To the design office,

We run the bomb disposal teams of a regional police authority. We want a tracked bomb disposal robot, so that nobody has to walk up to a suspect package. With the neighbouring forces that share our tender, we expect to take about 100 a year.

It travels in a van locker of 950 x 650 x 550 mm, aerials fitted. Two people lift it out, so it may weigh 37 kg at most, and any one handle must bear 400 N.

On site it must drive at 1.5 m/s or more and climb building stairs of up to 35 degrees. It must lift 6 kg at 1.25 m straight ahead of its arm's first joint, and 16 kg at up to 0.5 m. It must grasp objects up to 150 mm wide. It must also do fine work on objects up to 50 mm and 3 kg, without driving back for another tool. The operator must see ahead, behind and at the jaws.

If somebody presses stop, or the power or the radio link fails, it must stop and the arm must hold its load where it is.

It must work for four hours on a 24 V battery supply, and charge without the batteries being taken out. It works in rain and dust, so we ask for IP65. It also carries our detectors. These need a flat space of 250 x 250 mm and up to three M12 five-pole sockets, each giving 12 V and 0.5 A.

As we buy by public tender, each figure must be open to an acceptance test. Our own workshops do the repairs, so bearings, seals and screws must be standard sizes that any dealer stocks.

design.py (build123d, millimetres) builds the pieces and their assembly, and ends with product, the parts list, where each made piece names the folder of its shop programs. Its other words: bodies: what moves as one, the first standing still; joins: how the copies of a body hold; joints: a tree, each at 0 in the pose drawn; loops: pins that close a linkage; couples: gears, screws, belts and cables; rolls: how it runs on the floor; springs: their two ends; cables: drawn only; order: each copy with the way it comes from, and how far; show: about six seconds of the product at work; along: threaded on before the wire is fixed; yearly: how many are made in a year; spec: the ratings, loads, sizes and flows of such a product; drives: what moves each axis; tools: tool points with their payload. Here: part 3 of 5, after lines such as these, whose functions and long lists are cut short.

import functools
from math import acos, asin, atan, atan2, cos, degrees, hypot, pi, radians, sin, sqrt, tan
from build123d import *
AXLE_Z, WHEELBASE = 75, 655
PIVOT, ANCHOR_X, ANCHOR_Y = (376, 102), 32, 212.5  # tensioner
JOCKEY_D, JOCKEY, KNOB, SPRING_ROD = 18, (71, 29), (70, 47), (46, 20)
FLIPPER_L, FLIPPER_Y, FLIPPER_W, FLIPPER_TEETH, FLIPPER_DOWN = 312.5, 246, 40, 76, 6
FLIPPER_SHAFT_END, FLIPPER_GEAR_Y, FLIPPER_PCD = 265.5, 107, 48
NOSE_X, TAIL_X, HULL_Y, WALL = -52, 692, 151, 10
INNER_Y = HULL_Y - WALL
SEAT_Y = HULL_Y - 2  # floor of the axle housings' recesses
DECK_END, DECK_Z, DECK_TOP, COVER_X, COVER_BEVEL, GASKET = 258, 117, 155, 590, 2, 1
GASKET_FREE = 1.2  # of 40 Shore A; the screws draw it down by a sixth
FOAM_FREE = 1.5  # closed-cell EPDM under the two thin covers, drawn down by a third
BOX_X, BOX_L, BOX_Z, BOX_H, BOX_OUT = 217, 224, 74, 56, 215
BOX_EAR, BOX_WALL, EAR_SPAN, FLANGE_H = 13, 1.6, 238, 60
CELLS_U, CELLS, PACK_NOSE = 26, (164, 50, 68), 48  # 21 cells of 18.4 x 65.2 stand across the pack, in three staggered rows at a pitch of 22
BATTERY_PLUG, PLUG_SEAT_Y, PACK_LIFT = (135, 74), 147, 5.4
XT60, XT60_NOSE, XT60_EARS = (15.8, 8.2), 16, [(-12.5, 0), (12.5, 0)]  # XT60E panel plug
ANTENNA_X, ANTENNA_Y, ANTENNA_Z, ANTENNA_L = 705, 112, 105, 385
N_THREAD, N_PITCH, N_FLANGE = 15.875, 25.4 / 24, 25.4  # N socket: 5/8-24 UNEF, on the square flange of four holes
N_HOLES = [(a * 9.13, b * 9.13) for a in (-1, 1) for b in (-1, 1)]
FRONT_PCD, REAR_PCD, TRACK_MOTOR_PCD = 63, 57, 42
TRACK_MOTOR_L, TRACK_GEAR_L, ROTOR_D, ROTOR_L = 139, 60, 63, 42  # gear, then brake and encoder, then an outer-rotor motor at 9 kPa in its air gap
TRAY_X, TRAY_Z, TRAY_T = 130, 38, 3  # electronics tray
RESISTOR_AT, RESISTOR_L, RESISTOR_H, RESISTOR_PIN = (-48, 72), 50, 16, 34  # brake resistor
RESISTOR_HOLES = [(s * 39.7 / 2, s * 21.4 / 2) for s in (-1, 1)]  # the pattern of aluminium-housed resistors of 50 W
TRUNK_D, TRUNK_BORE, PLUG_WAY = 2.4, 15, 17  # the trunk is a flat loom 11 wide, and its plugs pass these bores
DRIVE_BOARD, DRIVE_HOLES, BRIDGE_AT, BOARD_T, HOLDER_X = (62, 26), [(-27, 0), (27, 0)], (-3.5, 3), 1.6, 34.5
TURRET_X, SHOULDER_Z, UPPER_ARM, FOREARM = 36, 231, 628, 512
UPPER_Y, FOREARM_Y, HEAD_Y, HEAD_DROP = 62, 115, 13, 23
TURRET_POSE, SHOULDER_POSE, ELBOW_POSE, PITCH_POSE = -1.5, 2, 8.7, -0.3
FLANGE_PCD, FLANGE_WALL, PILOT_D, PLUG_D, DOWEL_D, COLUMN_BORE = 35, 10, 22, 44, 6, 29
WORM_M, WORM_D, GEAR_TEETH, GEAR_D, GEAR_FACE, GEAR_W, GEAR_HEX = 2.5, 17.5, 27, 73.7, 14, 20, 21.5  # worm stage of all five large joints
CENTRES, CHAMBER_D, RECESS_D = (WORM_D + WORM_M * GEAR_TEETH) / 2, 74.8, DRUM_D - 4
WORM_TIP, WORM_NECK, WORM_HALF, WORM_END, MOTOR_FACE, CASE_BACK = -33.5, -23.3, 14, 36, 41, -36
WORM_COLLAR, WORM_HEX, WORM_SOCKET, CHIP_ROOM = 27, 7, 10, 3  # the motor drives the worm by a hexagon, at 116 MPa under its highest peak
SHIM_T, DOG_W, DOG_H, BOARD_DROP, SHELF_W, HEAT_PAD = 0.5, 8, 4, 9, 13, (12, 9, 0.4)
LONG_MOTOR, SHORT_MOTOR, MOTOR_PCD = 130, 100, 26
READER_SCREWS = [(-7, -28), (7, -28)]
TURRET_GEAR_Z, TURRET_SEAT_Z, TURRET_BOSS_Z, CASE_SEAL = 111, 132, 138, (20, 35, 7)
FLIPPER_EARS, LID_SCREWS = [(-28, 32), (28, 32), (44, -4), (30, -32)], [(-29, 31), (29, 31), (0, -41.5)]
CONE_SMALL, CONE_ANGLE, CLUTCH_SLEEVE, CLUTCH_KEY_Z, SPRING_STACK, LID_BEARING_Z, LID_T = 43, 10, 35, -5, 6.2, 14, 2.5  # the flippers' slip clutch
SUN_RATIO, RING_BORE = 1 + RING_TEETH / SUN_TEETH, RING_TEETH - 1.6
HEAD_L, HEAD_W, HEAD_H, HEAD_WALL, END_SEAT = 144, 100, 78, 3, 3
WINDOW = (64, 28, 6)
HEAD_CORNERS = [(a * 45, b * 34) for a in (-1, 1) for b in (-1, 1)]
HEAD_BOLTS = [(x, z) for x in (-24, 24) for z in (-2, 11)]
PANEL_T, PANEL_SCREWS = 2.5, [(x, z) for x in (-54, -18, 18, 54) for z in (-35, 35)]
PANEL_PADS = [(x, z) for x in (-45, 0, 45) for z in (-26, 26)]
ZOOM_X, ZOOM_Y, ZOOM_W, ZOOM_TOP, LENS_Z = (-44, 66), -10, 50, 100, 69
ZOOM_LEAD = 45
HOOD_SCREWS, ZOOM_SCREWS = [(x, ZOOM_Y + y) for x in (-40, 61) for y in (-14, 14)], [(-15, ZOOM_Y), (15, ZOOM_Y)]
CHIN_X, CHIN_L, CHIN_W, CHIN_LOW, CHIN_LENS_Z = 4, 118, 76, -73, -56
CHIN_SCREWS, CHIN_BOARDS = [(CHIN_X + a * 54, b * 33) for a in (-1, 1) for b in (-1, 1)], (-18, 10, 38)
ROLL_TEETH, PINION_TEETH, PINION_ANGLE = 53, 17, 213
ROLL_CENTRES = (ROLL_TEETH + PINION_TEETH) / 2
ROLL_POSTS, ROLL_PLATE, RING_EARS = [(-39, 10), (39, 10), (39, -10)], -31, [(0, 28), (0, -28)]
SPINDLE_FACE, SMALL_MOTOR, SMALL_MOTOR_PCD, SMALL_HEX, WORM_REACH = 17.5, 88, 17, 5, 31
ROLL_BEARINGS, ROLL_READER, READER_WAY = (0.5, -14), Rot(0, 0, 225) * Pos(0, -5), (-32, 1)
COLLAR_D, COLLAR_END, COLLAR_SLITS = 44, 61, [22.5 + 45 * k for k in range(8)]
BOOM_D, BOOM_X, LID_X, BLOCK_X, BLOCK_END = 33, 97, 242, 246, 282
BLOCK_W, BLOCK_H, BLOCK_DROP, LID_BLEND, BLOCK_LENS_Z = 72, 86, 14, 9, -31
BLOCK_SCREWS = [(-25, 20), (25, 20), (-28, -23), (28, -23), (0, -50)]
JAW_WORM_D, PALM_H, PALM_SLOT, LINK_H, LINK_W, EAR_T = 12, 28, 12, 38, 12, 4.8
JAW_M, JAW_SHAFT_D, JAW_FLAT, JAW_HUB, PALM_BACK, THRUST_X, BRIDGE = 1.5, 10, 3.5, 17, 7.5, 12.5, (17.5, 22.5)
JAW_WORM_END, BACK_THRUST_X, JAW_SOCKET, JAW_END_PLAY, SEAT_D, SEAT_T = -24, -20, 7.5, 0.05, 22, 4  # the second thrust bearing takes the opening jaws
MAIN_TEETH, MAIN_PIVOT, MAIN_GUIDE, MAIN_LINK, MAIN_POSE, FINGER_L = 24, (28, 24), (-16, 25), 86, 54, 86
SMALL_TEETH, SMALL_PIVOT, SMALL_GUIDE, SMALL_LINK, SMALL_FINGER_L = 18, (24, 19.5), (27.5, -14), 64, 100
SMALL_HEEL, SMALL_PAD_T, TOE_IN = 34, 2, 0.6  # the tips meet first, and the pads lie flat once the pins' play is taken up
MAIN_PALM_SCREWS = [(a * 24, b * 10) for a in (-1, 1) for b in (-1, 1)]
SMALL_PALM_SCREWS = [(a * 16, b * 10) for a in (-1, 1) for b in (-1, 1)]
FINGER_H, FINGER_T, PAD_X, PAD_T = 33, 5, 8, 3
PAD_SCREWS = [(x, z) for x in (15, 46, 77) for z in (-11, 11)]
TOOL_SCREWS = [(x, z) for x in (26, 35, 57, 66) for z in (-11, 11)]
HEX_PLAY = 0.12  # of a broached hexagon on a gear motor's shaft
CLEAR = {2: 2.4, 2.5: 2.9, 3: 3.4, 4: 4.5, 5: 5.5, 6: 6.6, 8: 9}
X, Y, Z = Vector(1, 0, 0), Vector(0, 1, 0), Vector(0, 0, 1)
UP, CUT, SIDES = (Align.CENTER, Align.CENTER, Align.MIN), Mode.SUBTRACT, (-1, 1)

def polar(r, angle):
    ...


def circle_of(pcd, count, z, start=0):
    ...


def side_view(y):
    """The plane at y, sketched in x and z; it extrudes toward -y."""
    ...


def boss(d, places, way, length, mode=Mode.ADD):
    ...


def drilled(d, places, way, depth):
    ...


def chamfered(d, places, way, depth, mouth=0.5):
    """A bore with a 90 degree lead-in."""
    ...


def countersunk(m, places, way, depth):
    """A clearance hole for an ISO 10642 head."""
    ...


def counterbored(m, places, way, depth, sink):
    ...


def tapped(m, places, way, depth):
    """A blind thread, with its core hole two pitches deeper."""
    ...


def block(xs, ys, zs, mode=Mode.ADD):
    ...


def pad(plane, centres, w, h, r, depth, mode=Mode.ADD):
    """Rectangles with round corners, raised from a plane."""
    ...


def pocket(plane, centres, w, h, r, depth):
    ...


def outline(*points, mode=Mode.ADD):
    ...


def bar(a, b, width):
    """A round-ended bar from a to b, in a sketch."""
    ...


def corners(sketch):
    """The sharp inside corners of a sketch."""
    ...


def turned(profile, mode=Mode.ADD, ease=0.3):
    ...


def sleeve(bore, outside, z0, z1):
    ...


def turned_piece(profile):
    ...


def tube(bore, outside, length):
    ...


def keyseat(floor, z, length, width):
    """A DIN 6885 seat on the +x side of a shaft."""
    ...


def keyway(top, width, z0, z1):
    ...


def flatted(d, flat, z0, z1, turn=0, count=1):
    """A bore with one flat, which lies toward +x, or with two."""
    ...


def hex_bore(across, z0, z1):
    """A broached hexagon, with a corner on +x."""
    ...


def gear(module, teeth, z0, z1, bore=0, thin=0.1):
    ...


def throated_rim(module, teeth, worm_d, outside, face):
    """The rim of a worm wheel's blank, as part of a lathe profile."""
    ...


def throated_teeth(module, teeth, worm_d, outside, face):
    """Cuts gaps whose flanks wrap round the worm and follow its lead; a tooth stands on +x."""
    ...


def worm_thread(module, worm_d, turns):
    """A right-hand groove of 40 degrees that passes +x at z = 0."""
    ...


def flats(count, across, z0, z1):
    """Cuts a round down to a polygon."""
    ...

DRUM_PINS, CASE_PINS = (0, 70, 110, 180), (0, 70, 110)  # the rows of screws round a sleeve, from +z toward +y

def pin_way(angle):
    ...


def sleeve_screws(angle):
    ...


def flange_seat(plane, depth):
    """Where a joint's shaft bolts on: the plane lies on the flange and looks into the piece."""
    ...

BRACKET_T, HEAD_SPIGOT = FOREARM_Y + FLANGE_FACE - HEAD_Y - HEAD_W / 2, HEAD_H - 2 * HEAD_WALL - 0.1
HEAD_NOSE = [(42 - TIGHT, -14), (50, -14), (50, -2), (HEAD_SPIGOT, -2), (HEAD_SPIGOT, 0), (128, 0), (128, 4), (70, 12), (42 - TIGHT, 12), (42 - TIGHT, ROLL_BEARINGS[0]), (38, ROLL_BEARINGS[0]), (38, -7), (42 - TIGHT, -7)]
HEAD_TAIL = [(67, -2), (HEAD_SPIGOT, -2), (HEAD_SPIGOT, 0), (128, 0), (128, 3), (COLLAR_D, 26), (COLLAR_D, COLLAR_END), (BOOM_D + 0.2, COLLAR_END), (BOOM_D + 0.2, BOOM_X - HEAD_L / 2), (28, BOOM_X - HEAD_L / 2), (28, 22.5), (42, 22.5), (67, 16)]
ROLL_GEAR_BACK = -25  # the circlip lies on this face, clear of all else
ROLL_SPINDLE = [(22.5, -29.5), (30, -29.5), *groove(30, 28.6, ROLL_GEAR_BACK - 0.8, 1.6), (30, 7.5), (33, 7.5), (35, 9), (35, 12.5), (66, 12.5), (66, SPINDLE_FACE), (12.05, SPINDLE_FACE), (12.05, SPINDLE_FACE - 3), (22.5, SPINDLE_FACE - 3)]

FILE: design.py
ROLL_GEAR = [(30.02, ROLL_GEAR_BACK), (41.95, ROLL_GEAR_BACK), (41.95, -24), (ROLL_TEETH + 2, -24), (ROLL_TEETH + 2, -15), (35, -15), (35, -14), (30.02, -14)]
ROLL_PINION = sleeve(SMALL_HEX + 0.2, PINION_TEETH + 2, -26, -15)
LENS_BEZEL = [(34, -5), (39.9, -5), (39.9, 0), (48, 0), (48, 9), (45, 11), (40.2, 11), (40.2, 8), (34, 8)]


def make_head_bracket():
    """The pitch axis is z, and the head's wall lies on z = BRACKET_T."""
    with BuildPart() as bracket:
        with BuildSketch() as shape:
            Circle(25)
            with Locations((0, 2 - HEAD_DROP)):
                RectangleRounded(72, 32, 5)
            fillet(corners(shape), 4)
        extrude(amount=BRACKET_T)
        flange_seat(Plane.XY, BRACKET_T)
        drilled(9, circle_of(FLANGE_PCD, 6, BRACKET_T), -Z, BRACKET_T - 6)
        drilled(22, [(0, 0, BRACKET_T)], -Z, BRACKET_T - 6)
        drilled(5, [(x, z - HEAD_DROP, 0) for x, z in HEAD_BOLTS], Z, BRACKET_T)
    return bracket.part


def make_head_box():
    end, side, top = Plane.YZ.offset(-HEAD_L / 2), HEAD_W / 2, HEAD_H / 2
    with BuildPart() as box:
        Box(HEAD_L, HEAD_W, HEAD_H)
        pocket(end, [(0, 0)], HEAD_W - 2 * HEAD_WALL, HEAD_H - 2 * HEAD_WALL, 18, HEAD_L)
        pocket(side_view(-side), [(0, 0)], 112, 48, 8.5, -10)
        pocket(Plane.XY.offset(-top), [(6, -4)], 104, 50, 6.5, 6)
        for s in SIDES:
            tapped(4, [(s * HEAD_L / 2, y, z) for y, z in HEAD_CORNERS], -s * X, 10)
        tapped(3, [(x, -side, z) for x, z in PANEL_SCREWS], Y, 6)
        drilled(CLEAR[5], [(x, side, z) for x, z in HEAD_BOLTS], -Y, HEAD_WALL)
        drilled(PLUG_WAY, [(0, side, HEAD_DROP)], -Y, 14)
        drilled(CLEAR[3], [(x, y, top) for x, y in HOOD_SCREWS + ZOOM_SCREWS], -Z, HEAD_WALL)
        drilled(PLUG_WAY, [(ZOOM_LEAD, ZOOM_Y, top)], -Z, HEAD_WALL)
        drilled(3, [(x, y, -top) for x, y in CHIN_SCREWS], Z, 7)
    return box.part


def make_head_panel():
    with BuildPart() as panel:
        pad(Plane.XY, [(0, 0)], HEAD_L, HEAD_H, 2, PANEL_T)
        pad(Plane.XY.offset(PANEL_T), PANEL_PADS, 13, 9, 1, 2)
        drilled(3, [(x + 13, y, PANEL_T) for x, y in PANEL_PADS], -Z, 1.5)
        countersunk(3, [(x, y, PANEL_T) for x, y in PANEL_SCREWS], -Z, PANEL_T)
    return panel.part


def make_panel_gasket():
    with BuildPart() as gasket:
        pad(Plane.XY, [(0, 0)], HEAD_L, HEAD_H, 2, FOAM_FREE)
        pocket(Plane.XY, [(0, 0)], HEAD_L - 16, HEAD_H - 20, 6, FOAM_FREE)
        drilled(CLEAR[3], PANEL_SCREWS, Z, FOAM_FREE)
    return gasket.part


def head_end(profile):
    """A turned cone cut to the head's outline, on z = 0."""
    with BuildPart() as cap:
        turned(profile)
        pad(Plane.XY.offset(-20), [(0, 0)], HEAD_W, HEAD_H, 3, 100, Mode.INTERSECT)
        drilled(CLEAR[4], HEAD_CORNERS, Z, 20)
        pocket(Plane.XY.offset(END_SEAT), [(x + 5 * (x > 0) - 5 * (x < 0), y + 5 * (y > 0) - 5 * (y < 0)) for x, y in HEAD_CORNERS], 20, 20, 4.5, 20)
    return cap.part


def make_head_nose():
    with BuildPart() as nose:
        add(head_end(HEAD_NOSE))
        tapped(3, ROLL_POSTS, Z, 6.5)
        turned(sleeve(50, 67, -2, 8.5), CUT)
    return nose.part


def make_head_tail():
    with BuildPart() as tail:
        add(head_end(HEAD_TAIL))
        for a in COLLAR_SLITS:
            pocket(Plane(polar(COLLAR_D / 2 - 1.5, a), Z, polar(1, a)), [(COLLAR_END, 0)], 44, 2.2, 1.05, 2)
    return tail.part


def make_roll_spindle():
    with BuildPart() as spindle:
        turned(ROLL_SPINDLE)
        keyseat(12.5, -19, 8, 4)
        drilled(CLEAR[2], circle_of(SMALL_MOTOR_PCD, 3, SPINDLE_FACE), -Z, 3)
        countersunk(3, [(x, y, 12.5) for x, y in MAIN_PALM_SCREWS], Z, 5)
    return spindle.part


def make_roll_gear():
    with BuildPart() as wheel:
        gear(1, ROLL_TEETH, -24, -15, bore=33)
        turned(sleeve(30.02, 35, ROLL_GEAR_BACK, -14))
        turned(sleeve(33, 41.95, ROLL_GEAR_BACK, -23))  # centres the encoder's ring
        keyway(16.8, 4, ROLL_GEAR_BACK, -14)
    return wheel.part


def make_roll_pinion():
    with BuildPart() as pinion:
        gear(1, PINION_TEETH, -26, -15, bore=SMALL_HEX + 0.2)
        hex_bore(SMALL_HEX + HEX_PLAY, -26, -15)
    return pinion.part


def make_roll_plate():
    x, y = polar(ROLL_CENTRES, PINION_ANGLE)
    with BuildPart() as plate:
        pad(Plane.XY, [(0, 0)], 90, 68, 20, 3)
        drilled(34, [(0, 0)], Z, 3)
        drilled(12.05, [(x, y)], Z, 3)
        drilled(CLEAR[2], [(x + u, y + v) for u, v, _ in circle_of(SMALL_MOTOR_PCD, 3, 0, PINION_ANGLE)], Z, 3)
        drilled(4.5, [(x + u, y + v, 3) for u, v, _ in circle_of(SMALL_MOTOR_PCD, 3, 0, PINION_ANGLE)], -Z, 1)
        drilled(CLEAR[3], ROLL_POSTS, Z, 3)
        drilled(3, RING_EARS, Z, 3)
        drilled(7, [READER_WAY], Z, 3)
        drilled(2, [(ROLL_READER * Pos(at)).position for at in READER_SCREWS], Z, 3)
    return plate.part


def make_camera_hood():
    low = HEAD_H / 2
    with BuildPart() as hood:
        pad(Plane.XY.offset(low), [(sum(ZOOM_X) / 2, ZOOM_Y)], ZOOM_X[1] - ZOOM_X[0], ZOOM_W, 1, ZOOM_TOP - low)
        pocket(Plane.XY.offset(low), [(10.5, ZOOM_Y)], 93, ZOOM_W - 4, 8.5, ZOOM_TOP - low - 2)
        chamfered(40, [(ZOOM_X[0], ZOOM_Y, LENS_Z)], X, 14)
        tapped(3, [(x, y, low) for x, y in HOOD_SCREWS], Z, 7)
    return hood.part


def make_lens_bezel():
    with BuildPart() as bezel:
        turned(LENS_BEZEL)
        drilled(1.5, circle_of(42.6, 4, 11), -Z, 1.5)
    return bezel.part


def make_chin_box():
    front, high = CHIN_X - CHIN_L / 2, -HEAD_H / 2 - CHIN_LOW
    posts = [(x + v, u, CHIN_LOW + 7) for x in CHIN_BOARDS for u, v in DRIVE_HOLES]
    with BuildPart() as box:
        block((front + 1.5, front + CHIN_L), (-CHIN_W / 2, CHIN_W / 2), (CHIN_LOW, -HEAD_H / 2))
        block((front, front + 1.5), (1 - CHIN_W / 2, CHIN_W / 2 - 1), (CHIN_LOW + 1, -HEAD_H / 2))
        pad(Plane.YZ.offset(front), [(0, CHIN_LENS_Z)], *WINDOW, -5)
        pocket(Plane.XY.offset(CHIN_LOW + 7), [(CHIN_X, 0)], CHIN_L - 6, CHIN_W - 6, 16.5, high)
        pocket(Plane.XY.offset(CHIN_LOW + 2.5), [(CHIN_X, 0)], CHIN_L - 6, 48, 8.5, high)
        tapped(2.5, posts, -Z, 4.2)
        drilled(20, [(front - 5, 0, CHIN_LENS_Z)], X, 9)  # M20 x 1
        countersunk(3, [(x, y, CHIN_LOW) for x, y in CHIN_SCREWS], Z, high)
    return box.part


def make_chin_window():
    with BuildPart() as window:
        pad(Plane.XY, [(0, 0)], *WINDOW, 3)
    return window.part


def make_boom_tube():
    return tube(BOOM_D - 4, BOOM_D, BLOCK_X - 2 - BOOM_X)


def make_block_lid():
    """Drawn along z, which runs to the rear."""
    with BuildPart() as lid:
        pad(Plane.XY.offset(LID_X), [(0, -BLOCK_DROP)], BLOCK_W, BLOCK_H, 14, BLOCK_X - LID_X)
        with BuildSketch(Plane.XZ):  # the boom blends into the lid
            outline((0, LID_X - 12), (28, LID_X - 12), (28, LID_X), (0, LID_X))
            with Locations((38, LID_X - 20)):
                RectangleRounded(40, 40, LID_BLEND, mode=CUT)
        revolve(axis=Axis.Z)
        drilled(28, [(0, 0, BLOCK_X)], -Z, 4)
        chamfered(BOOM_D + 0.2, [(0, 0, LID_X - 12)], Z, 14)
        countersunk(3, [(x, y, LID_X) for x, y in BLOCK_SCREWS], Z, 4)
    return lid.part


def make_gripper_block():
    floor = BLOCK_END + SMALL_PIVOT[0] - WORM_REACH
    with BuildPart() as body:
        pad(Plane.XY.offset(BLOCK_X), [(0, -BLOCK_DROP)], BLOCK_W, BLOCK_H, 14, BLOCK_END - BLOCK_X)
        with BuildSketch(Plane.XY.offset(BLOCK_X)):
            with Locations((0, -10)):
                RectangleRounded(42, 72, 6.5)
            with Locations((0, -1.5)):
                RectangleRounded(67, 35, 6.5)
            with Locations((-18.5, -40), (18.5, -40)):
                RectangleRounded(29, 26, 10)
        extrude(amount=floor - BLOCK_X, mode=CUT)
        pocket(Plane.XY.offset(floor), [(0, BLOCK_LENS_Z)], 42, 28, 6.5, 2)
        drilled(20, [(0, BLOCK_LENS_Z, floor)], Z, 10)  # M20 x 1
        drilled(12.05, [(0, 0, floor)], Z, 10)
        drilled(SEAT_D, [(0, 0, floor + 3)], Z, 10)
        drilled(CLEAR[2], circle_of(SMALL_MOTOR_PCD, 3, floor), Z, 3)
        drilled(CLEAR[3], [(x, y, floor) for x, y in SMALL_PALM_SCREWS], Z, 10)
        tapped(3, [(x, y, BLOCK_X) for x, y in BLOCK_SCREWS], Z, 7)
    return body.part

# ---- Grippers

JAW_WORM = [(SMALL_HEX + 0.2, JAW_WORM_END), (9.98, JAW_WORM_END), (9.98, BACK_THRUST_X), (14, BACK_THRUST_X), (14, -12), (8.3, -12), (8.3, -7), (JAW_WORM_D + 2 * JAW_M, -7), (JAW_WORM_D + 2 * JAW_M, 7), (8.3, 7),
            (8.3, 11), (12, 11), (12, THRUST_X), (7.98, THRUST_X), (7.98, BRIDGE[0] - 0.5), (4.97, BRIDGE[0] - 0.5), (4.97, BRIDGE[1] - 0.2), (0, BRIDGE[1] - 0.2),
            *((d, JAW_WORM_END + JAW_SOCKET + CHIP_ROOM) for d in (0, SMALL_HEX + 0.2))]
SEAT_FLOOR = JAW_WORM_END - 1.5 - JAW_END_PLAY
THRUST_SEAT = [(8, JAW_WORM_END - SEAT_T), (SEAT_D - 0.1, JAW_WORM_END - SEAT_T), (SEAT_D - 0.1, JAW_WORM_END - 0.3), (18.1, JAW_WORM_END - 0.3), (18.1, SEAT_FLOOR), (8, SEAT_FLOOR)]


def headed_pin(d, head, grip, groove):
    """With a DIN 6799 groove under the grip."""
    low = -grip / 2 - 0.1
    return [(0, low - 2.3), (d, low - 2.3), (d, low - 0.75), (groove, low - 0.75), (groove, low), (d, low), (d, grip / 2), (head, grip / 2), (head, grip / 2 + 1.5), (0, grip / 2 + 1.5)]


LINK_PIN, GUIDE_PIN, JAW_SHAFT = headed_pin(4.97, 8, LINK_H, 4), headed_pin(4.97, 8, PALM_H, 4), headed_pin(JAW_SHAFT_D - 0.03, 13, LINK_H, 6)
JAW_WHEEL_W, JAW_FACE = PALM_SLOT - 0.4, 10


def make_jaw_worm():
    with BuildPart() as worm:
        turned(JAW_WORM)
        worm_thread(JAW_M, JAW_WORM_D, 4)
        hex_bore(SMALL_HEX + HEX_PLAY, JAW_WORM_END, JAW_WORM_END + JAW_SOCKET)
    return worm.part


def make_thrust_seat():
    """Stands between the heads of the motor's screws, and leads the worm's thrust past the motor into the wall."""
    with BuildPart() as seat:
        turned(THRUST_SEAT, ease=0)
        with BuildSketch(Plane.XY.offset(JAW_WORM_END)):
            for x, y, _ in circle_of(SMALL_MOTOR_PCD, 3, 0):
                bar((x, y), (2 * x, 2 * y), 4.4)
        extrude(amount=SEAT_T, dir=-Z, mode=CUT)
    return seat.part


def jaw_bore(turn=0):
    flatted(JAW_SHAFT_D, JAW_FLAT + 0.02, -LINK_H, LINK_H, turn, 2)


def jaw_mesh(teeth):
    return JAW_M, teeth, JAW_WORM_D, JAW_M * (teeth + 2) + 0.7, JAW_FACE


def jaw_blank(teeth):
    hub = [(20, JAW_FACE / 2), (20, JAW_WHEEL_W / 2), (2 * JAW_FLAT, JAW_WHEEL_W / 2)]
    return [(d, -z) for d, z in hub[::-1]] + throated_rim(*jaw_mesh(teeth)) + hub


def jaw_wheel(teeth):
    """Its flats stand a quarter of a tooth off, so that one wheel serves both sides of the worm."""
    with BuildPart() as wheel:
        turned(jaw_blank(teeth))
        throated_teeth(*jaw_mesh(teeth))
        jaw_bore(-90 / teeth)
    return wheel.part


def make_main_jaw_wheel():
    return jaw_wheel(MAIN_TEETH)


def make_small_jaw_wheel():
    return jaw_wheel(SMALL_TEETH)


def make_jaw_shaft(stock=0):
    """Its flats are ground, so that they pass the broached wheel and links with little backlash; stock is what the mill leaves on each."""
    with BuildPart() as shaft:
        turned(JAW_SHAFT)
        for s in SIDES:
            block((s * (JAW_FLAT + stock), s * 7), (-7, 7), (-LINK_H, LINK_H), CUT)
    return shaft.part


def make_link_pin():
    return turned_piece(LINK_PIN)


def make_guide_pin():
    return turned_piece(GUIDE_PIN)


def palm(half, pivot, guide, screws):
    """Two cheeks on a back, with a bridge for the worm's nose and thrust bearing; half is one side of its outline."""
    x, y = pivot
    with BuildPart() as body:
        with BuildSketch() as shape:
            outline(*half, *[(u, -v) for u, v in half[::-1]])
            fillet(shape.vertices().filter_by_position(Axis.X, 1, 99), 4)
        extrude(amount=PALM_H / 2, both=True)
        block((PALM_BACK, 60), (-60, 60), (-PALM_SLOT / 2, PALM_SLOT / 2), CUT)
        block((x + BRIDGE[0], x + BRIDGE[1]), (-5.9, 5.9), (-PALM_SLOT / 2, PALM_SLOT / 2))
        drilled(SEAT_D, [(0, 0, 0)], X, SEAT_T)
        drilled(17, [(0, 0, 0)], X, x + BRIDGE[0])
        pocket(Plane.YZ, [(0, 0)], 26, 19, 5.5, 14)
        drilled(7, [(x + BRIDGE[0], 0, 0)], X, BRIDGE[1] - BRIDGE[0])
        drilled(JAW_SHAFT_D, [(x, s * y, -PALM_H / 2) for s in SIDES], Z, PALM_H)
        drilled(5, [(x + guide[0], s * (y + guide[1]), -PALM_H / 2) for s in SIDES], Z, PALM_H)
        tapped(3, [(0, u, v) for u, v in screws], X, 8)
    return body.part


def make_main_palm():
    return palm([(0, 32), (7, 55), (17, 55), (36, 27), (36, 10), (MAIN_PIVOT[0] + BRIDGE[1], 10)], MAIN_PIVOT, MAIN_GUIDE, MAIN_PALM_SCREWS)


def make_small_palm():
    return palm([(0, 23), (20, 27.5), (30, 27.5), (57, 9)], SMALL_PIVOT, SMALL_GUIDE, SMALL_PALM_SCREWS)


def truss_link(hub=0):
    """A forked link with three windows."""
    with BuildPart() as link:
        with BuildSketch() as shape:
            bar((0, 0), (MAIN_LINK, 0), LINK_W)
            if hub:
                Circle(hub / 2)
                fillet(corners(shape), 9)
        extrude(amount=LINK_H / 2, both=True)
        pocket(side_view(LINK_W), [(0, 0), (MAIN_LINK, 0)], 42, LINK_H - 2 * EAR_T, 2.5, 2 * LINK_W)
        with BuildSketch(Plane.XZ) as windows:
            with Locations((MAIN_LINK / 2, 0)):
                for s in SIDES:
                    outline((s * 19, 13), (s * 19, -13), (s * 4, -13))
                outline((-14, 13), (14, 13), (0, -12))
            fillet(windows.vertices(), 2.5)
        extrude(amount=LINK_W, both=True, mode=CUT)
        drilled(5, [(MAIN_LINK, 0, -LINK_H / 2), (0, 0, -LINK_H / 2)], Z, LINK_H)
    return link.part


def make_drive_link():
    with BuildPart() as link:
        add(truss_link(JAW_HUB))
        jaw_bore()
    return link.part


def make_guide_link():
    with BuildPart() as link:
        add(truss_link())
        pocket(side_view(-1), [(20, 0)], 30, PALM_SLOT + 0.6, 2.5, LINK_W)  # room for the wheel when the jaws are shut
    return link.part


def make_main_finger():
    """Its origin is the drive link's pin; the pad lies toward -y."""
    with BuildPart() as finger:
        with BuildSketch() as root:
            bar((0, 0), MAIN_GUIDE, 2 * FINGER_T)
            outline((0, -FINGER_T), (FINGER_L, -FINGER_T), (FINGER_L, 0), (0, 0))
            fillet(corners(root), 3.5)
        extrude(amount=PALM_H / 2, both=True)
        block((PAD_X, FINGER_L), (-FINGER_T, 0), (-FINGER_H / 2, FINGER_H / 2))
        with BuildSketch():
            outline((0, 0), (FINGER_L, 0), (FINGER_L - 2, 6), (MAIN_GUIDE[0] + 4, MAIN_GUIDE[1] - 6))
        extrude(amount=3.5, both=True)
        drilled(5, [(0, 0, -PALM_H / 2), (*MAIN_GUIDE, -PALM_H / 2)], Z, PALM_H)
        drilled(2, [(x, -FINGER_T, z) for x, z in PAD_SCREWS], Y, FINGER_T)
        drilled(3, [(x, -FINGER_T, z) for x, z in TOOL_SCREWS], Y, FINGER_T)
    return finger.part


def make_main_pad():
    """Its back lies on z = 0."""
    with BuildPart() as rubber:
        pad(Plane.XY, [((PAD_X + FINGER_L) / 2, 0)], FINGER_L - PAD_X, FINGER_H, 2, PAD_T)
        with BuildSketch(Plane.XZ):
            with Locations(*[(x, PAD_T) for x in range(PAD_X + 3, FINGER_L - 2, 4)]):
                outline((-1, 0), (-0.4, -0.8), (0.4, -0.8), (1, 0))
        extrude(amount=FINGER_H, both=True, mode=CUT)
        counterbored(2, [(x, y, PAD_T) for x, y in PAD_SCREWS], -Z, PAD_T, 2.1)
    return rubber.part


def drive_bar_blank():
    """With the pilot hole for the broach."""
    with BuildPart() as link:
        with BuildSketch() as shape:
            bar((0, 0), (SMALL_LINK, 0), 8.5)
            Circle(JAW_HUB / 2)
            fillet(corners(shape), 5)
        extrude(amount=EAR_T / 2, both=True)
        drilled(5, [(SMALL_LINK, 0, -EAR_T / 2)], Z, EAR_T)
        drilled(2 * JAW_FLAT - 0.2, [(0, 0, -EAR_T / 2)], Z, EAR_T)
    return link.part


def make_drive_bar():
    with BuildPart() as link:
        add(drive_bar_blank())
        jaw_bore()
    return link.part


def make_guide_bar():
    with BuildPart() as link:
        with BuildSketch():
            bar((0, 0), (SMALL_LINK, 0), 9)
        extrude(amount=JAW_WHEEL_W / 2, both=True)
        drilled(5, [(x, 0, -JAW_WHEEL_W / 2) for x in (0, SMALL_LINK)], Z, JAW_WHEEL_W)
    return link.part


SMALL_GRIP = Pos(SMALL_FINGER_L, SMALL_PAD_T + 0.05 - SMALL_PIVOT[1]) * Rot(0, 0, -TOE_IN)  # the tip of the finger's face


def make_small_finger():
    inner, back, heel = 0.9 - SMALL_PIVOT[1], -5.5, SMALL_HEEL
    face = [tuple((SMALL_GRIP * Pos(x, 0)).position)[:2] for x in (heel - SMALL_FINGER_L, 0)]
    middle = (heel + SMALL_FINGER_L) / 2
    with BuildPart() as finger:
        with BuildSketch() as root:
            outline((-5, 5), (-5, inner + 3), (22, inner), (heel - 2.5, inner), face[0], (heel + 1, face[0][1] + 1), (heel + 1, back), (22, back), (5, 5))
            fillet(root.vertices().filter_by_position(Axis.X, -6, 23), 4)
        extrude(amount=PALM_H / 2, both=True)
        with BuildSketch():
            outline(*face, (SMALL_FINGER_L, back), (face[0][0], back))
        extrude(amount=17, both=True)
        pocket(side_view(6), [(0, 0)], 2 * heel, PALM_SLOT, 2.5, 6 - inner)
        pocket(side_view(back), [(middle + u, 0) for u in (-15, 13)], 14, 14, 2.5, 9)
        drilled(4, [(middle + u, back, z) for u, z in ((-27, 0), (26, 0), (-1, 10), (-1, -10))], -Y, 13)
        drilled(2.5, [(middle + u, back, z) for u in (-27, 26) for z in (-11, 11)], -Y, 13)
        drilled(5, [(0, 0, -PALM_H / 2), (*SMALL_GUIDE, -PALM_H / 2)], Z, PALM_H)
    return finger.part


def make_small_pad():
    with BuildPart() as rubber:
        pad(Plane.XY, [((SMALL_HEEL - SMALL_FINGER_L) / 2, 0)], 64, 32, 2, SMALL_PAD_T)
    return rubber.part


# ---- Bought parts

# diameter, length, pilot, shaft, thread, its places and depth, M2 holes in the tail
MOTORS = {"Track motor": (52, TRACK_MOTOR_L, 31.95, 12, 4, circle_of(TRACK_MOTOR_PCD, 4, 0, 45), 10, []),
          **{f"{size} gear motor": (32, length, 18, 8, 3, circle_of(MOTOR_PCD, 4, 0), 7, [(-4, -10), (-4, 10)]) for size, length in (("Shoulder", LONG_MOTOR), ("Long", LONG_MOTOR), ("Short", SHORT_MOTOR))},
          "Small gear motor": (22, SMALL_MOTOR, 12, 6, 2, circle_of(SMALL_MOTOR_PCD, 3, 0), 5, [])}


def make_screw(kind, m, length):
    """ISO 4762 cap, 10642 countersunk, 7380 button, 4017 hexagon and 4026 set screws."""
    with BuildPart() as screw:
        boss(m, [(0, 0, 0)], -Z, length)
        top = 0
        if kind == "ISO4762":
            top = m
            boss({2: 3.8, 2.5: 4.5, 3: 5.5, 4: 7, 5: 8.5, 6: 10}[m], [(0, 0, 0)], Z, top)
        elif kind == "ISO7380":
            top, r = 0.55 * m, 0.875 * m if m == 6 else 0.95 * m
            with BuildSketch(Plane.XZ):
                with BuildLine():
                    Polyline((0.4 * m, top), (0, top), (0, 0), (r, 0), (r, 0.08 * m))
                    RadiusArc((r, 0.08 * m), (0.4 * m, top), -1.1 * m)
                make_face()
            revolve(axis=Axis.Z)
        elif kind == "ISO10642":
            Cone(m / 2, 1.12 * m, 0.62 * m, align=(Align.CENTER, Align.CENTER, Align.MAX))
        with BuildSketch(Plane.XY.offset(top)):
            RegularPolygon({"ISO4017": 0.875, "ISO4762": 0.4, "ISO4026": 0.25}.get(kind, 0.31) * m, 6, major_radius=False)
        if kind == "ISO4017":
            extrude(amount=0.7 * m)
        else:
            extrude(amount=-0.4 * m, mode=CUT)
    return screw.part


CONTACT = {"7002": 2, "7200": -2}  # the slope of an angular contact bearing's races, which takes the thrust one way


def make_bearing_ring(size, outer):
    bore, outside, width = BEARINGS[size][:3]
    split = bore + 0.32 * (outside - bore)
    first, second, middle = split + CONTACT.get(size, 0), split - CONTACT.get(size, 0), width / 2
    race = [(first, 0), (first, middle - 1), (second, middle + 1), (second, width)] if size in CONTACT else [(split, 0), (split, width)]
    return turned_piece([(outside, 0), (outside, width), *((d + 0.1, z) for d, z in race[::-1])] if outer else [(bore, width), (bore, 0), *race])


SLEW_D = 50  # bore
SLEW_OD = 80  # outer diameter
SLEW_B = 13  # width
SLEW_PITCH = 64.3  # rollers' circle
SLEW_ROLLER = 4.9  # roller diameter, about
SLEW_SEAM = 80  # diameter at which the split shows


def make_slew_outer_ring():
    p, h, c = SLEW_PITCH / 2, SLEW_ROLLER * 0.707, SLEW_B / 2
    with BuildPart() as ring:
        with BuildSketch(Plane.XZ):
            with BuildLine():  # the V is the rollers' track
                Polyline((p + 0.25, 0), (SLEW_OD / 2, 0), (SLEW_OD / 2, SLEW_B), (p + 0.25, SLEW_B), (p + 0.25, c + h), (p + 0.25 + h, c), (p + 0.25, c - h), close=True)
            make_face()
        revolve(axis=Axis.Z)
        chamfer(ring.edges().filter_by(GeomType.CIRCLE).group_by(SortBy.RADIUS)[-1], SLEW_B * 0.05)
        with BuildSketch(Plane.XZ):
            with Locations((SLEW_SEAM / 2, c)):
                Rectangle(0.8, SLEW_B * 0.04)
        revolve(axis=Axis.Z, mode=Mode.SUBTRACT)
    return ring.part


def make_slew_inner_ring():
    p, h, c = SLEW_PITCH / 2, SLEW_ROLLER * 0.707, SLEW_B / 2
    with BuildPart() as ring:
        with BuildSketch(Plane.XZ):
            with BuildLine():
                Polyline((SLEW_D / 2, 0), (p - 0.25, 0), (p - 0.25, c - h), (p, c - h), (p + h, c), (p, c + h), (p - 0.25, c + h), (p - 0.25, SLEW_B), (SLEW_D / 2, SLEW_B), close=True)
            make_face()
        revolve(axis=Axis.Z)
        chamfer(ring.edges().filter_by(GeomType.CIRCLE).group_by(SortBy.RADIUS)[0], SLEW_B * 0.05)
        with BuildSketch(Plane.XZ):
            with Locations((SLEW_SEAM / 2, c)):
                Rectangle(0.8, SLEW_B * 0.04)
        revolve(axis=Axis.Z, mode=Mode.SUBTRACT)
    return ring.part


def make_seal(bore, outside, width, dust_lip=False):
    """DIN 3760, with its lip on the shaft."""
    k = min(1, width / 7)
    back = [(bore + 2, 1.5), (bore, 0.5), (bore, 0)] if dust_lip else [(bore + 2 * k, 0)]
    return turned_piece([*back, (outside, 0), (outside, width), (outside - 3 * k, width), (outside - 3 * k, 2 * k), (bore + 4 * k, 2 * k), (bore + 3 * k, width - 1), (bore, width - 1), (bore, width - 1 - 1.5 * k)])


def make_key(width, height, length):
    """DIN 6885 A; it stands on x = 0 and runs along z."""
    with BuildPart() as key:
        with BuildSketch(Plane.YZ):
            SlotOverall(length, width, rotation=90)
        extrude(amount=height)
    return key.part


def make_circlip(groove, thickness, lug, width, gap):
    """DIN 471, sprung into its groove."""
    inner, across = groove / 2, gap / 2 + 2
    with BuildPart() as ring:
        with BuildSketch() as flat:
            with Locations((0, 0.2 * width)):
                Circle(inner + 0.8 * width)
            with Locations((-across, -0.6 * inner), (across, -0.6 * inner)):
                Rectangle(4, inner + lug, align=(Align.CENTER, Align.MAX))
            Circle(inner + lug, mode=Mode.INTERSECT)
            Circle(inner, mode=CUT)
            Rectangle(gap, inner + 2 * lug, align=(Align.CENTER, Align.MAX), mode=CUT)
            fillet(flat.vertices(), 0.15 * width)
            with Locations(*[(s * across, -sqrt((inner + lug - 2) ** 2 - across**2)) for s in SIDES]):
                Circle(1, mode=CUT)
        extrude(amount=thickness)
    return ring.part


def make_clip(groove, outside, thickness):
    with BuildPart() as clip:
        Cylinder(outside / 2, thickness, align=UP)
        Hole(groove / 2)
        gap = min(0.35 * groove, 2.5)
        block((0, outside), (-gap, gap), (0, thickness), CUT)
    return clip.part


def make_hex_post(across, bore, length, stud=0):
    with BuildPart() as post:
        with BuildSketch():
            RegularPolygon(across / 2, 6, major_radius=False)
        extrude(amount=length)
        drilled(bore, [(0, 0, length)], -Z, length - bool(stud))
        if stud:
            boss(bore, [(0, 0, 0)], -Z, stud)
    return post.part


def make_o_ring(d):
    with BuildPart() as ring:
        Torus(d / 2, 0.5)
    return ring.part


def make_gear_motor(d, length, pilot, shaft, m, holes, depth, tail, gearing=0):
    """The case: its face lies on z = 0 and its shaft points to -z."""
    step = gearing or 0.45 * length
    with BuildPart() as motor:
        turned([(shaft + 0.1, -2), (pilot, -2), (pilot, 0), (d, 0), (d, step), (d - 1, step), (d - 1, length), (0, length), (0, 10), (shaft + 0.1, 10)])
        drilled(m, holes, Z, depth)
        if tail:
            drilled(2, [(*p, length) for p in tail], -Z, 4)
    return motor.part


def make_track_motor():
    with BuildPart() as motor:
        add(make_gear_motor(*MOTORS["Track motor"], TRACK_GEAR_L))
        turned(sleeve(0, ROTOR_D, TRACK_MOTOR_L - ROTOR_L, TRACK_MOTOR_L))
    return motor.part


def make_motor_shaft(d, length, across):
    """With a hexagon end, or else a seat for a key."""
    with BuildPart() as shaft:
        turned(sleeve(0, d, -length, 9.9))
        if across:
            flats(6, across, -length, -3)
        else:
            keyseat(3.5, -13, 14, 4)
    return shaft.part


def make_disc_spring():
    """DIN 2093, as it is pressed."""
    rise = SPRING_STACK / 2 - 2
    with BuildPart() as spring:
        turned([(36, 0), (71, rise), (71, rise + 2), (36, 2)], ease=0)
    return spring.part


def make_lock_nut():
    """DIN 981."""
    with BuildPart() as nut:
        turned([(CLUTCH_SLEEVE, 0), (52, 0), (52, 5.7), (44, 8), (CLUTCH_SLEEVE, 8)])
        with PolarLocations(26, 4):
            Box(4, 5, 20, mode=CUT)
    return nut.part


def make_battery_plug():
    """Its flange lies under z = 0."""
    with BuildPart() as plug:
        pad(Plane.XY, [(0, 0)], 34, 16, 4, -3)
        pad(Plane.XY.offset(-7), [(0, 0)], *XT60, 2, XT60_NOSE + 7)
        drilled(CLEAR[2.5], XT60_EARS, -Z, 3)
    return plug.part


def make_antenna_socket():
    with BuildPart() as socket:
        pad(Plane.XY, [(0, 0)], N_FLANGE, N_FLANGE, 3, 2)
        turned([(0, -4), (8, -4), (8, 1), (N_THREAD, 1), (N_THREAD, 17), (8, 17), (8, 9), (0, 9)])
        drilled(3.2, N_HOLES, Z, 2)
    return socket.part


def make_stop_button():
    return turned_piece([(0, -12), (16, -12), (16, 0), (22, 0), (22, 8), (14, 8), (14, 12), (30, 12), (30, 18), (22, 21), (0, 21)])


def make_encoder_reader():
    with BuildPart() as reader:
        pad(Plane.XY, [(0, -26)], 20, 10, 2, 3)
        drilled(CLEAR[2], READER_SCREWS, Z, 3)
    return reader.part


def make_barrel(d, length, dome):
    """A threaded camera or lamp, with its lens at z = 0."""
    with BuildPart() as barrel:
        with BuildSketch(Plane.XZ):
            with BuildLine():
                Polyline((0, dome), (0, -length), (d / 2, -length), (d / 2, 0), (d / 2 - 2, 0))
                TangentArc((0, dome), (d / 2 - 2, 0), tangent=(1, 0))
            make_face()
        revolve(axis=Axis.Z)
    return barrel.part


def make_panel_part(thread, head, height, hollow):
    """A socket or button that screws into a wall at z = 0."""
    return turned_piece([(0, -12), (thread, -12), (thread, 0), (head, 0), (head, 3), (head - 4, 3), (head - 4, height), (head - 7, height), (head - 7, height - hollow), (0, height - hollow)])


def make_antenna():
    return turned_piece([(0, 17), (N_THREAD, 17), (N_THREAD, 6), (20, 6), (20, 19), (16, 30), (16, 78), (13.5, 80), (13.5, ANTENNA_L - 12), (16, ANTENNA_L - 12), (16, ANTENNA_L), (0, ANTENNA_L)])


def make_battery_pack():
    """The block of cells, and a thinner nose with the protection board and the socket."""
    (length, height, depth), top = CELLS, BOX_OUT - HULL_Y - BOX_WALL - PACK_LIFT
    with BuildPart() as pack:
        pad(Plane.XY, [(CELLS_U - PACK_NOSE / 2, 0)], length + PACK_NOSE, height, 9.5, top)
        pad(Plane.XY, [(CELLS_U, 0)], length, height, 9.5, top - depth)
        pocket(Plane.XY, [(BATTERY_PLUG[0] - BOX_X, 0)], *XT60, 2, PLUG_SEAT_Y + XT60_NOSE - HULL_Y - PACK_LIFT + 0.5)
    return pack.part


def make_module(span, width, height):
    """A cased unit with two screw ears."""
    with BuildPart() as module:
        pad(Plane.XY, [(0, 0)], span + 8, width, 3, 3)
        pad(Plane.XY, [(0, 0)], span - 10, width, 3, height)
        drilled(CLEAR[3], [(s * span / 2, 0) for s in SIDES], Z, 3)
    return module.part


def make_brake_resistor():
    with BuildPart() as resistor:
        Box(RESISTOR_L, 15, RESISTOR_H, align=UP)
        pad(Plane.XY, RESISTOR_HOLES, 10, 8, 1, 3)
        boss(3, [(-RESISTOR_PIN - 2, 0, RESISTOR_H / 2)], X, 2 * RESISTOR_PIN + 4)
        drilled(CLEAR[3], RESISTOR_HOLES, Z, 3)
    return resistor.part


def make_zoom_camera():
    with BuildPart() as camera:
        pad(Plane.XY.offset(HEAD_H / 2), [(5, ZOOM_Y)], 62, 41, 3, 51)
        boss(32, [(-26, ZOOM_Y, LENS_Z)], -X, 8)
        drilled(3, [(x, y, HEAD_H / 2) for x, y in ZOOM_SCREWS], Z, 7)
    return camera.part


def make_slip_ring_stator():
    with BuildPart() as stator:
        Cylinder(22, 20, align=UP)
        with BuildSketch():
            bar(*RING_EARS, 9)
        extrude(amount=3)
        Hole(15)
        drilled(CLEAR[3], RING_EARS, Z, 3)
    return stator.part


SPRING_WIRE, SPRING_R, SPRING_COILS, SPRING_H, SPRING_LEGS = 2.5, 9, 3, 11, (42, 58)


def spring_wire():
    """A leg that lies on the anchor post, the coils, and a leg under the arm's rod."""
    aside = SPRING_R - 4 - SPRING_WIRE / 2
    low, high = -degrees(asin(aside / ANCHOR_X)), degrees(atan(SPRING_ROD[1] / SPRING_ROD[0]) + asin(aside / hypot(*SPRING_ROD)))
    coil = Rot(0, 0, low + 90) * Edge.make_helix(SPRING_H / (SPRING_COILS + (180 + high - low) / 360), SPRING_H, SPRING_R)
    return Wire([Edge.make_line(coil @ 0 - (coil % 0) * SPRING_LEGS[0], coil @ 0), coil, Edge.make_line(coil @ 1, coil @ 1 + (coil % 1) * SPRING_LEGS[1])])


def make_cable_bush(d, bore, length=9):
    return turned_piece([(bore, -length), (d, -length), (d, 0), (d + 1.8, 0), (d + 1.8, 1), (bore, 1)])


def make_tensioner_spring():
    wire = spring_wire()
    with BuildPart() as spring:
        with BuildSketch(Plane(wire @ 0, z_dir=wire % 0)):
            Circle(SPRING_WIRE / 2)
        sweep(path=wire)
    return spring.part


# ---- Where each copy stands, the body that carries it, and the order of assembly

# bore, outside, width, grams, name; the radial ones have two rubber seals (2RS), and those of the rollers are stainless
BEARINGS = {"6005": (25, 47, 12, 80, "BEARING 6005"), "6004": (20, 42, 12, 69, "BEARING 6004"), "6805": (25, 37, 7, 22, "BEARING 6805"), "6001": (12, 28, 8, 22, "BEARING 6001"),
            "7002": (15, 32, 9, 30, "angular contact ball bearing 7002 A, 15 x 32 x 9"), "7200": (10, 30, 9, 30, "angular contact ball bearing 7200 B, 10 x 30 x 9"),
            "688": (8, 16, 5, 4, "BEARING 688"), "685": (5, 11, 5, 2, "BEARING 685"), "6905": (25, 42, 9, 42, "thin section bearing 6905, 25 x 42 x 9, radial, 4.5 kN"),
            "6806": (30, 42, 7, 26, "thin section bearing 30 x 42 x 7, radial, 2.9 kN"), "6809": (45, 58, 7, 40, "thin section bearing 6809, 45 x 58 x 7, radial, 5.4 kN"),
            "turret": (50, 80, 13, 270, "crossed roller bearing 50 x 80 x 13, split outer ring, 20.9 kN")}
HEADS = {"cap": "ISO4762", "countersunk": "ISO10642", "button": "ISO7380", "hexagon": "ISO4017", "set": "ISO4026"}
PLACES, SCREWS, BODIES, ORDER, JOINS, JOINTS, COUPLES, LOOPS, DRIVES, SPRINGS = {}, {}, {"hull": []}, [], [], [], [], [], [], []

TURRET = Pos(TURRET_X, 0, 0) * Rot(0, 0, TURRET_POSE)
UPPER = TURRET * Pos(0, UPPER_Y, SHOULDER_Z) * Rot(0, -SHOULDER_POSE, 0)
FORE = UPPER * Pos(UPPER_ARM, FOREARM_Y - UPPER_Y, 0) * Rot(0, ELBOW_POSE, 0)
WRIST = FORE * Pos(-FOREARM, 0, CENTRES)
HEAD = WRIST * Rot(0, PITCH_POSE, 0) * Pos(0, HEAD_Y - FOREARM_Y, -HEAD_DROP)
NOSE, TAIL = HEAD * Plane((-HEAD_L / 2, 0, 0), -Y, -X).location, HEAD * Plane.YZ.location
ONWARD, FLIP, ALONG_X = Plane((0, 0, 0), Z, Y).location, Rot(180, 0, 0), Rot(0, 90, 0)
MAIN_PALM, SMALL_PALM = NOSE * Pos(0, 0, SPINDLE_FACE) * ONWARD, TAIL * Pos(0, 0, BLOCK_END) * ONWARD
STAGES = {"flippers": Pos(0, FLIPPER_GEAR_Y, AXLE_Z) * Rot(90, 0, 0), "turret": Pos(TURRET_X, 0, TURRET_GEAR_Z) * FLIP, "shoulder": UPPER * Rot(-90, 0, 0),
          "elbow": UPPER * Pos(UPPER_ARM, 0, 0) * Rot(0, 0, 180) * Rot(-90, 0, 0), "head pitch": WRIST * Rot(-90, 0, 0)}
MOTOR_SIZES = {"flippers": ("Long", LONG_MOTOR), "turret": ("Short", SHORT_MOTOR), "shoulder": ("Shoulder", LONG_MOTOR), "elbow": ("Long", LONG_MOTOR), "head pitch": ("Short", SHORT_MOTOR)}
TRAY = Pos(TRAY_X, 0, TRAY_Z + TRAY_T)
HERE, SQUEEZED, FOAM_SQUEEZED = Location(), Pos(0, 0, (GASKET - GASKET_FREE) / 2), Pos(0, 0, (GASKET - FOAM_FREE) / 2)


def point(frame, *p):
    return [round(v, 3) for v in (frame * Pos(*p)).position]


def heading(frame, way):
    return [round(v, 6) for v in (frame * Pos(way)).position - frame.position]


def facing(frame, places, way):
    return [frame * Plane(p, z_dir=way).location for p in places]


def lift(z):
    return Pos(0, 0, z)


def stand(name, body, place):
    PLACES.setdefault(name, []).append(place)
    copy = f"{name}-{len(PLACES[name])}"
    BODIES.setdefault(body, []).append(copy)
    return copy


def put(steps, name, body, place, way=Z, travel=70, join=None, **how):
    """One copy; way is the side that it comes from, in its own frame."""
    copy = stand(name, body, place)
    steps.append({"put": [copy], **({} if not steps else how if "path" in how else {"from": heading(place, way), "travel": travel, **how})})
    if join:
        JOINS.append([copy, *join])
    return copy


def put_all(steps, copies, place, way=Z, travel=70):
    steps.append({"put": copies, "from": heading(place, way), "travel": travel})
    return copies


def put_group(steps, name, group, frame, way, travel=90, **how):
    ORDER.append({"group": name, "steps": group})
    steps.append({"put": ["@" + name], "from": heading(frame, way), "travel": travel, **how})


def screws(steps, head, m, length, body, frame, places, way):
    """Screws whose heads face that way."""
    name = f"Screw {head} M{m}x{length}"
    SCREWS[name] = (HEADS[head], m, length)
    return put_all(steps, [stand(name, body, p) for p in facing(frame, places, way)], frame, way, length + 10)


def dowels(steps, length, body, holder, frame, places, way):
    pins = put_all(steps, [stand(f"Dowel {DOWEL_D}x{length}", body, p) for p in facing(frame, places, way)], frame, way, 20)
    JOINS.extend([pin, holder, "press"] for pin in pins)


def bearing(steps, size, inner, outer, place, way=Z, travel=70):
    return put_all(steps, [stand(f"Bearing {size} inner ring", inner, place), stand(f"Bearing {size} outer ring", outer, place)], place, way, travel)


def hinge(name, on, moves, frame, axis=Z, span=None, **more):
    JOINTS.append({"name": name, "type": "hinge", "on": on, "moves": moves, "at": point(frame, 0, 0, 0), "axis": heading(frame, axis), **({"range": span} if span else {}), **more})


def drive(joint, motor, rated, peak, speed, brake=True):
    DRIVES.append({"joint": joint, "by": motor, "rated": rated, "peak": peak, "speed": speed, "brake": brake})


def axle_frame(s, x):
    """z points outward along an axle."""
    return Pos(x, 0, AXLE_Z) * Rot(0, -FLIPPER_DOWN, 0) * Rot(-90 * s, 0, 0)


def hand(s):
    return "left" if s < 0 else "right"


def worm_frames(joint, wheel_angle):
    """The worm's axis, and the worm as it meshes with a wheel that stands at that angle."""
    axis = STAGES[joint] * Pos(0, CENTRES, 0) * ALONG_X
    return axis, axis * Rot(0, 0, 270 + GEAR_TEETH * (wheel_angle - 90))


def mesh_worm(steps, joint, body, wheel, wheel_angle, sense):
    (axis, spun), rotor = worm_frames(joint, wheel_angle), joint + " worm"
    worm = put(steps, "Worm", rotor, spun, travel=110, lead=pi * WORM_M, at=point(axis, 0, 0, 0))
    bearing(steps, "7002", rotor, body, axis * lift(WORM_COLLAR))
    put(steps, "Worm shim", body, axis * lift(WORM_END))  # picked to take up the worm's end play
    hinge(rotor, body, rotor, axis)
    COUPLES.append({"follows": rotor, "drive": joint, "between": [worm, wheel], **({"ratio": sense * GEAR_TEETH * SUN_RATIO, "planet": True} if joint == "shoulder" else {"ratio": sense * GEAR_TEETH})})


def far_worm_bearing(steps, joint, body):
    axis, rotor = worm_frames(joint, 0)[0], joint + " worm"
    bearing(steps, "7200", rotor, body, axis * lift(WORM_TIP), travel=115)
    put(steps, "Worm support ring", rotor, axis * lift(WORM_TIP + 9), travel=115)  # a collar on the worm would not pass the wheel's throat


def motor_unit(joint, body, wheel_angle):
    """Gear motor, its plate and its drive board, built on the bench."""
    (axis, spun), (size, length), steps = worm_frames(joint, wheel_angle), MOTOR_SIZES[joint], []
    holder = STAGES[joint] * Pos(MOTOR_FACE + length, CENTRES, 0)
    put(steps, "Motor plate", body, axis)
    motor = put_all(steps, [stand(f"{size} gear motor", body, axis * lift(MOTOR_FACE)), stand(f"{size} gear motor shaft", joint + " worm", spun * lift(MOTOR_FACE))], axis)
    screws(steps, "countersunk", 3, 10, body, axis, circle_of(MOTOR_PCD, 4, WORM_END + SHIM_T + 0.2), -Z)
    sink = put(steps, "Board holder", body, holder, X)
    screws(steps, "cap", 2, 6, body, holder, [(3, s * 10, 4) for s in SIDES], X)
    put(steps, "Heat pad", body, holder * Pos(HOLDER_X + BRIDGE_AT[0], BRIDGE_AT[1] - 1, -BOARD_DROP), join=[sink, "glue"])
    put(steps, "Drive board", body, holder * Pos(HOLDER_X, 0, -BOARD_DROP), path=[heading(holder, 2 * Z), heading(holder, 4 * X), heading(holder, 30 * Z)])
    screws(steps, "cap", 2.5, 6, body, holder, [(HOLDER_X + x, y, BOARD_T - BOARD_DROP) for x, y in DRIVE_HOLES], Z)
    return steps, motor


def pin_sleeve(steps, joint, body, rows):
    """Countersunk screws draw housing and sleeve together; their cones leave the worm's thrust no play."""
    for a in rows:
        screws(steps, "countersunk", 3, 5, body, STAGES[joint], sleeve_screws(a), pin_way(a))


def close_gear_case(steps, joint, wheel_angle):
    unit, motor = motor_unit(joint, "hull", wheel_angle)
    put(unit, "Motor sleeve", "hull", worm_frames(joint, 0)[0], travel=200)
    put_group(steps, joint + " motor", unit, STAGES[joint], X, 50)
    pin_sleeve(steps, joint, "hull", CASE_PINS)
    return motor


def reader(steps, body, place):
    put(steps, "Encoder reader", body, place, travel=20)
    screws(steps, "cap", 2, 6, body, place, [(x, y, 3) for x, y in READER_SCREWS], Z)


def cable_bushes(steps, name, body, wall, frame, places, way):
    bushes = put_all(steps, [stand(name, body, p) for p in facing(frame, places, way)], frame, way, 15)
    JOINS.extend([bush, wall, "press"] for bush in bushes)


def sealed(copy, *others):
    JOINS.extend([copy, other, "glue"] for other in others)  # screws hold these seams; what lies in them is flange sealant, which parts again


def build_wall(s):
    steps, out, rear = [], s * Y, Pos(WHEELBASE, 0, AXLE_Z) * Rot(-90 * s, 0, 0)
    at = lambda places, y: [(x, s * y, z) for x, z in places]
    plate = put(steps, f"{hand(s).title()} side plate", "hull", HERE)
    plug = Pos(BATTERY_PLUG[0], s * PLUG_SEAT_Y, BATTERY_PLUG[1]) * Rot(-90 * s, 0, 0)
    sealed(plate, put(steps, "Battery plug", "hull", plug, -Z))
    screws(steps, "cap", 2.5, 6, "hull", plug * lift(-3), XT60_EARS, -Z)
    posts = [PIVOT, (PIVOT[0] + ANCHOR_X, PIVOT[1])]
    put_all(steps, [stand("Tensioner post", "hull", p) for p in facing(HERE, at(posts, 0), out)], HERE, out)
    screws(steps, "countersunk", 4, 20, "hull", HERE, at(posts, INNER_Y), -out)
    motor = put_all(steps, [stand("Track motor", "hull", rear * lift(INNER_Y) * FLIP), stand("Track motor shaft", f"{hand(s)} drive wheel", axle_frame(s, WHEELBASE) * lift(INNER_Y) * FLIP)], rear, -Z)
    screws(steps, "cap", 4, 12, "hull", rear, circle_of(TRACK_MOTOR_PCD, 4, SEAT_Y - 4.5, 45), Z)
    drive(f"{hand(s)} track", motor, 13, 27, 1520)  # 400 W at 4,800 rpm, 19 to 1 at 86%: 1.8 m/s; the peak is 40 A in the windings, up to a third of that speed
    if s > 0:
        sealed(plate, put(steps, "Flipper gear case", "hull", STAGES["flippers"]))
        screws(steps, "countersunk", 5, 20, "hull", HERE, at([(x, AXLE_Z + z) for x, z in FLIPPER_EARS], HULL_Y), out)
    else:
        reader(steps, "hull", Pos(0, -INNER_Y, AXLE_Z) * Rot(-90, 0, 0))
    return steps
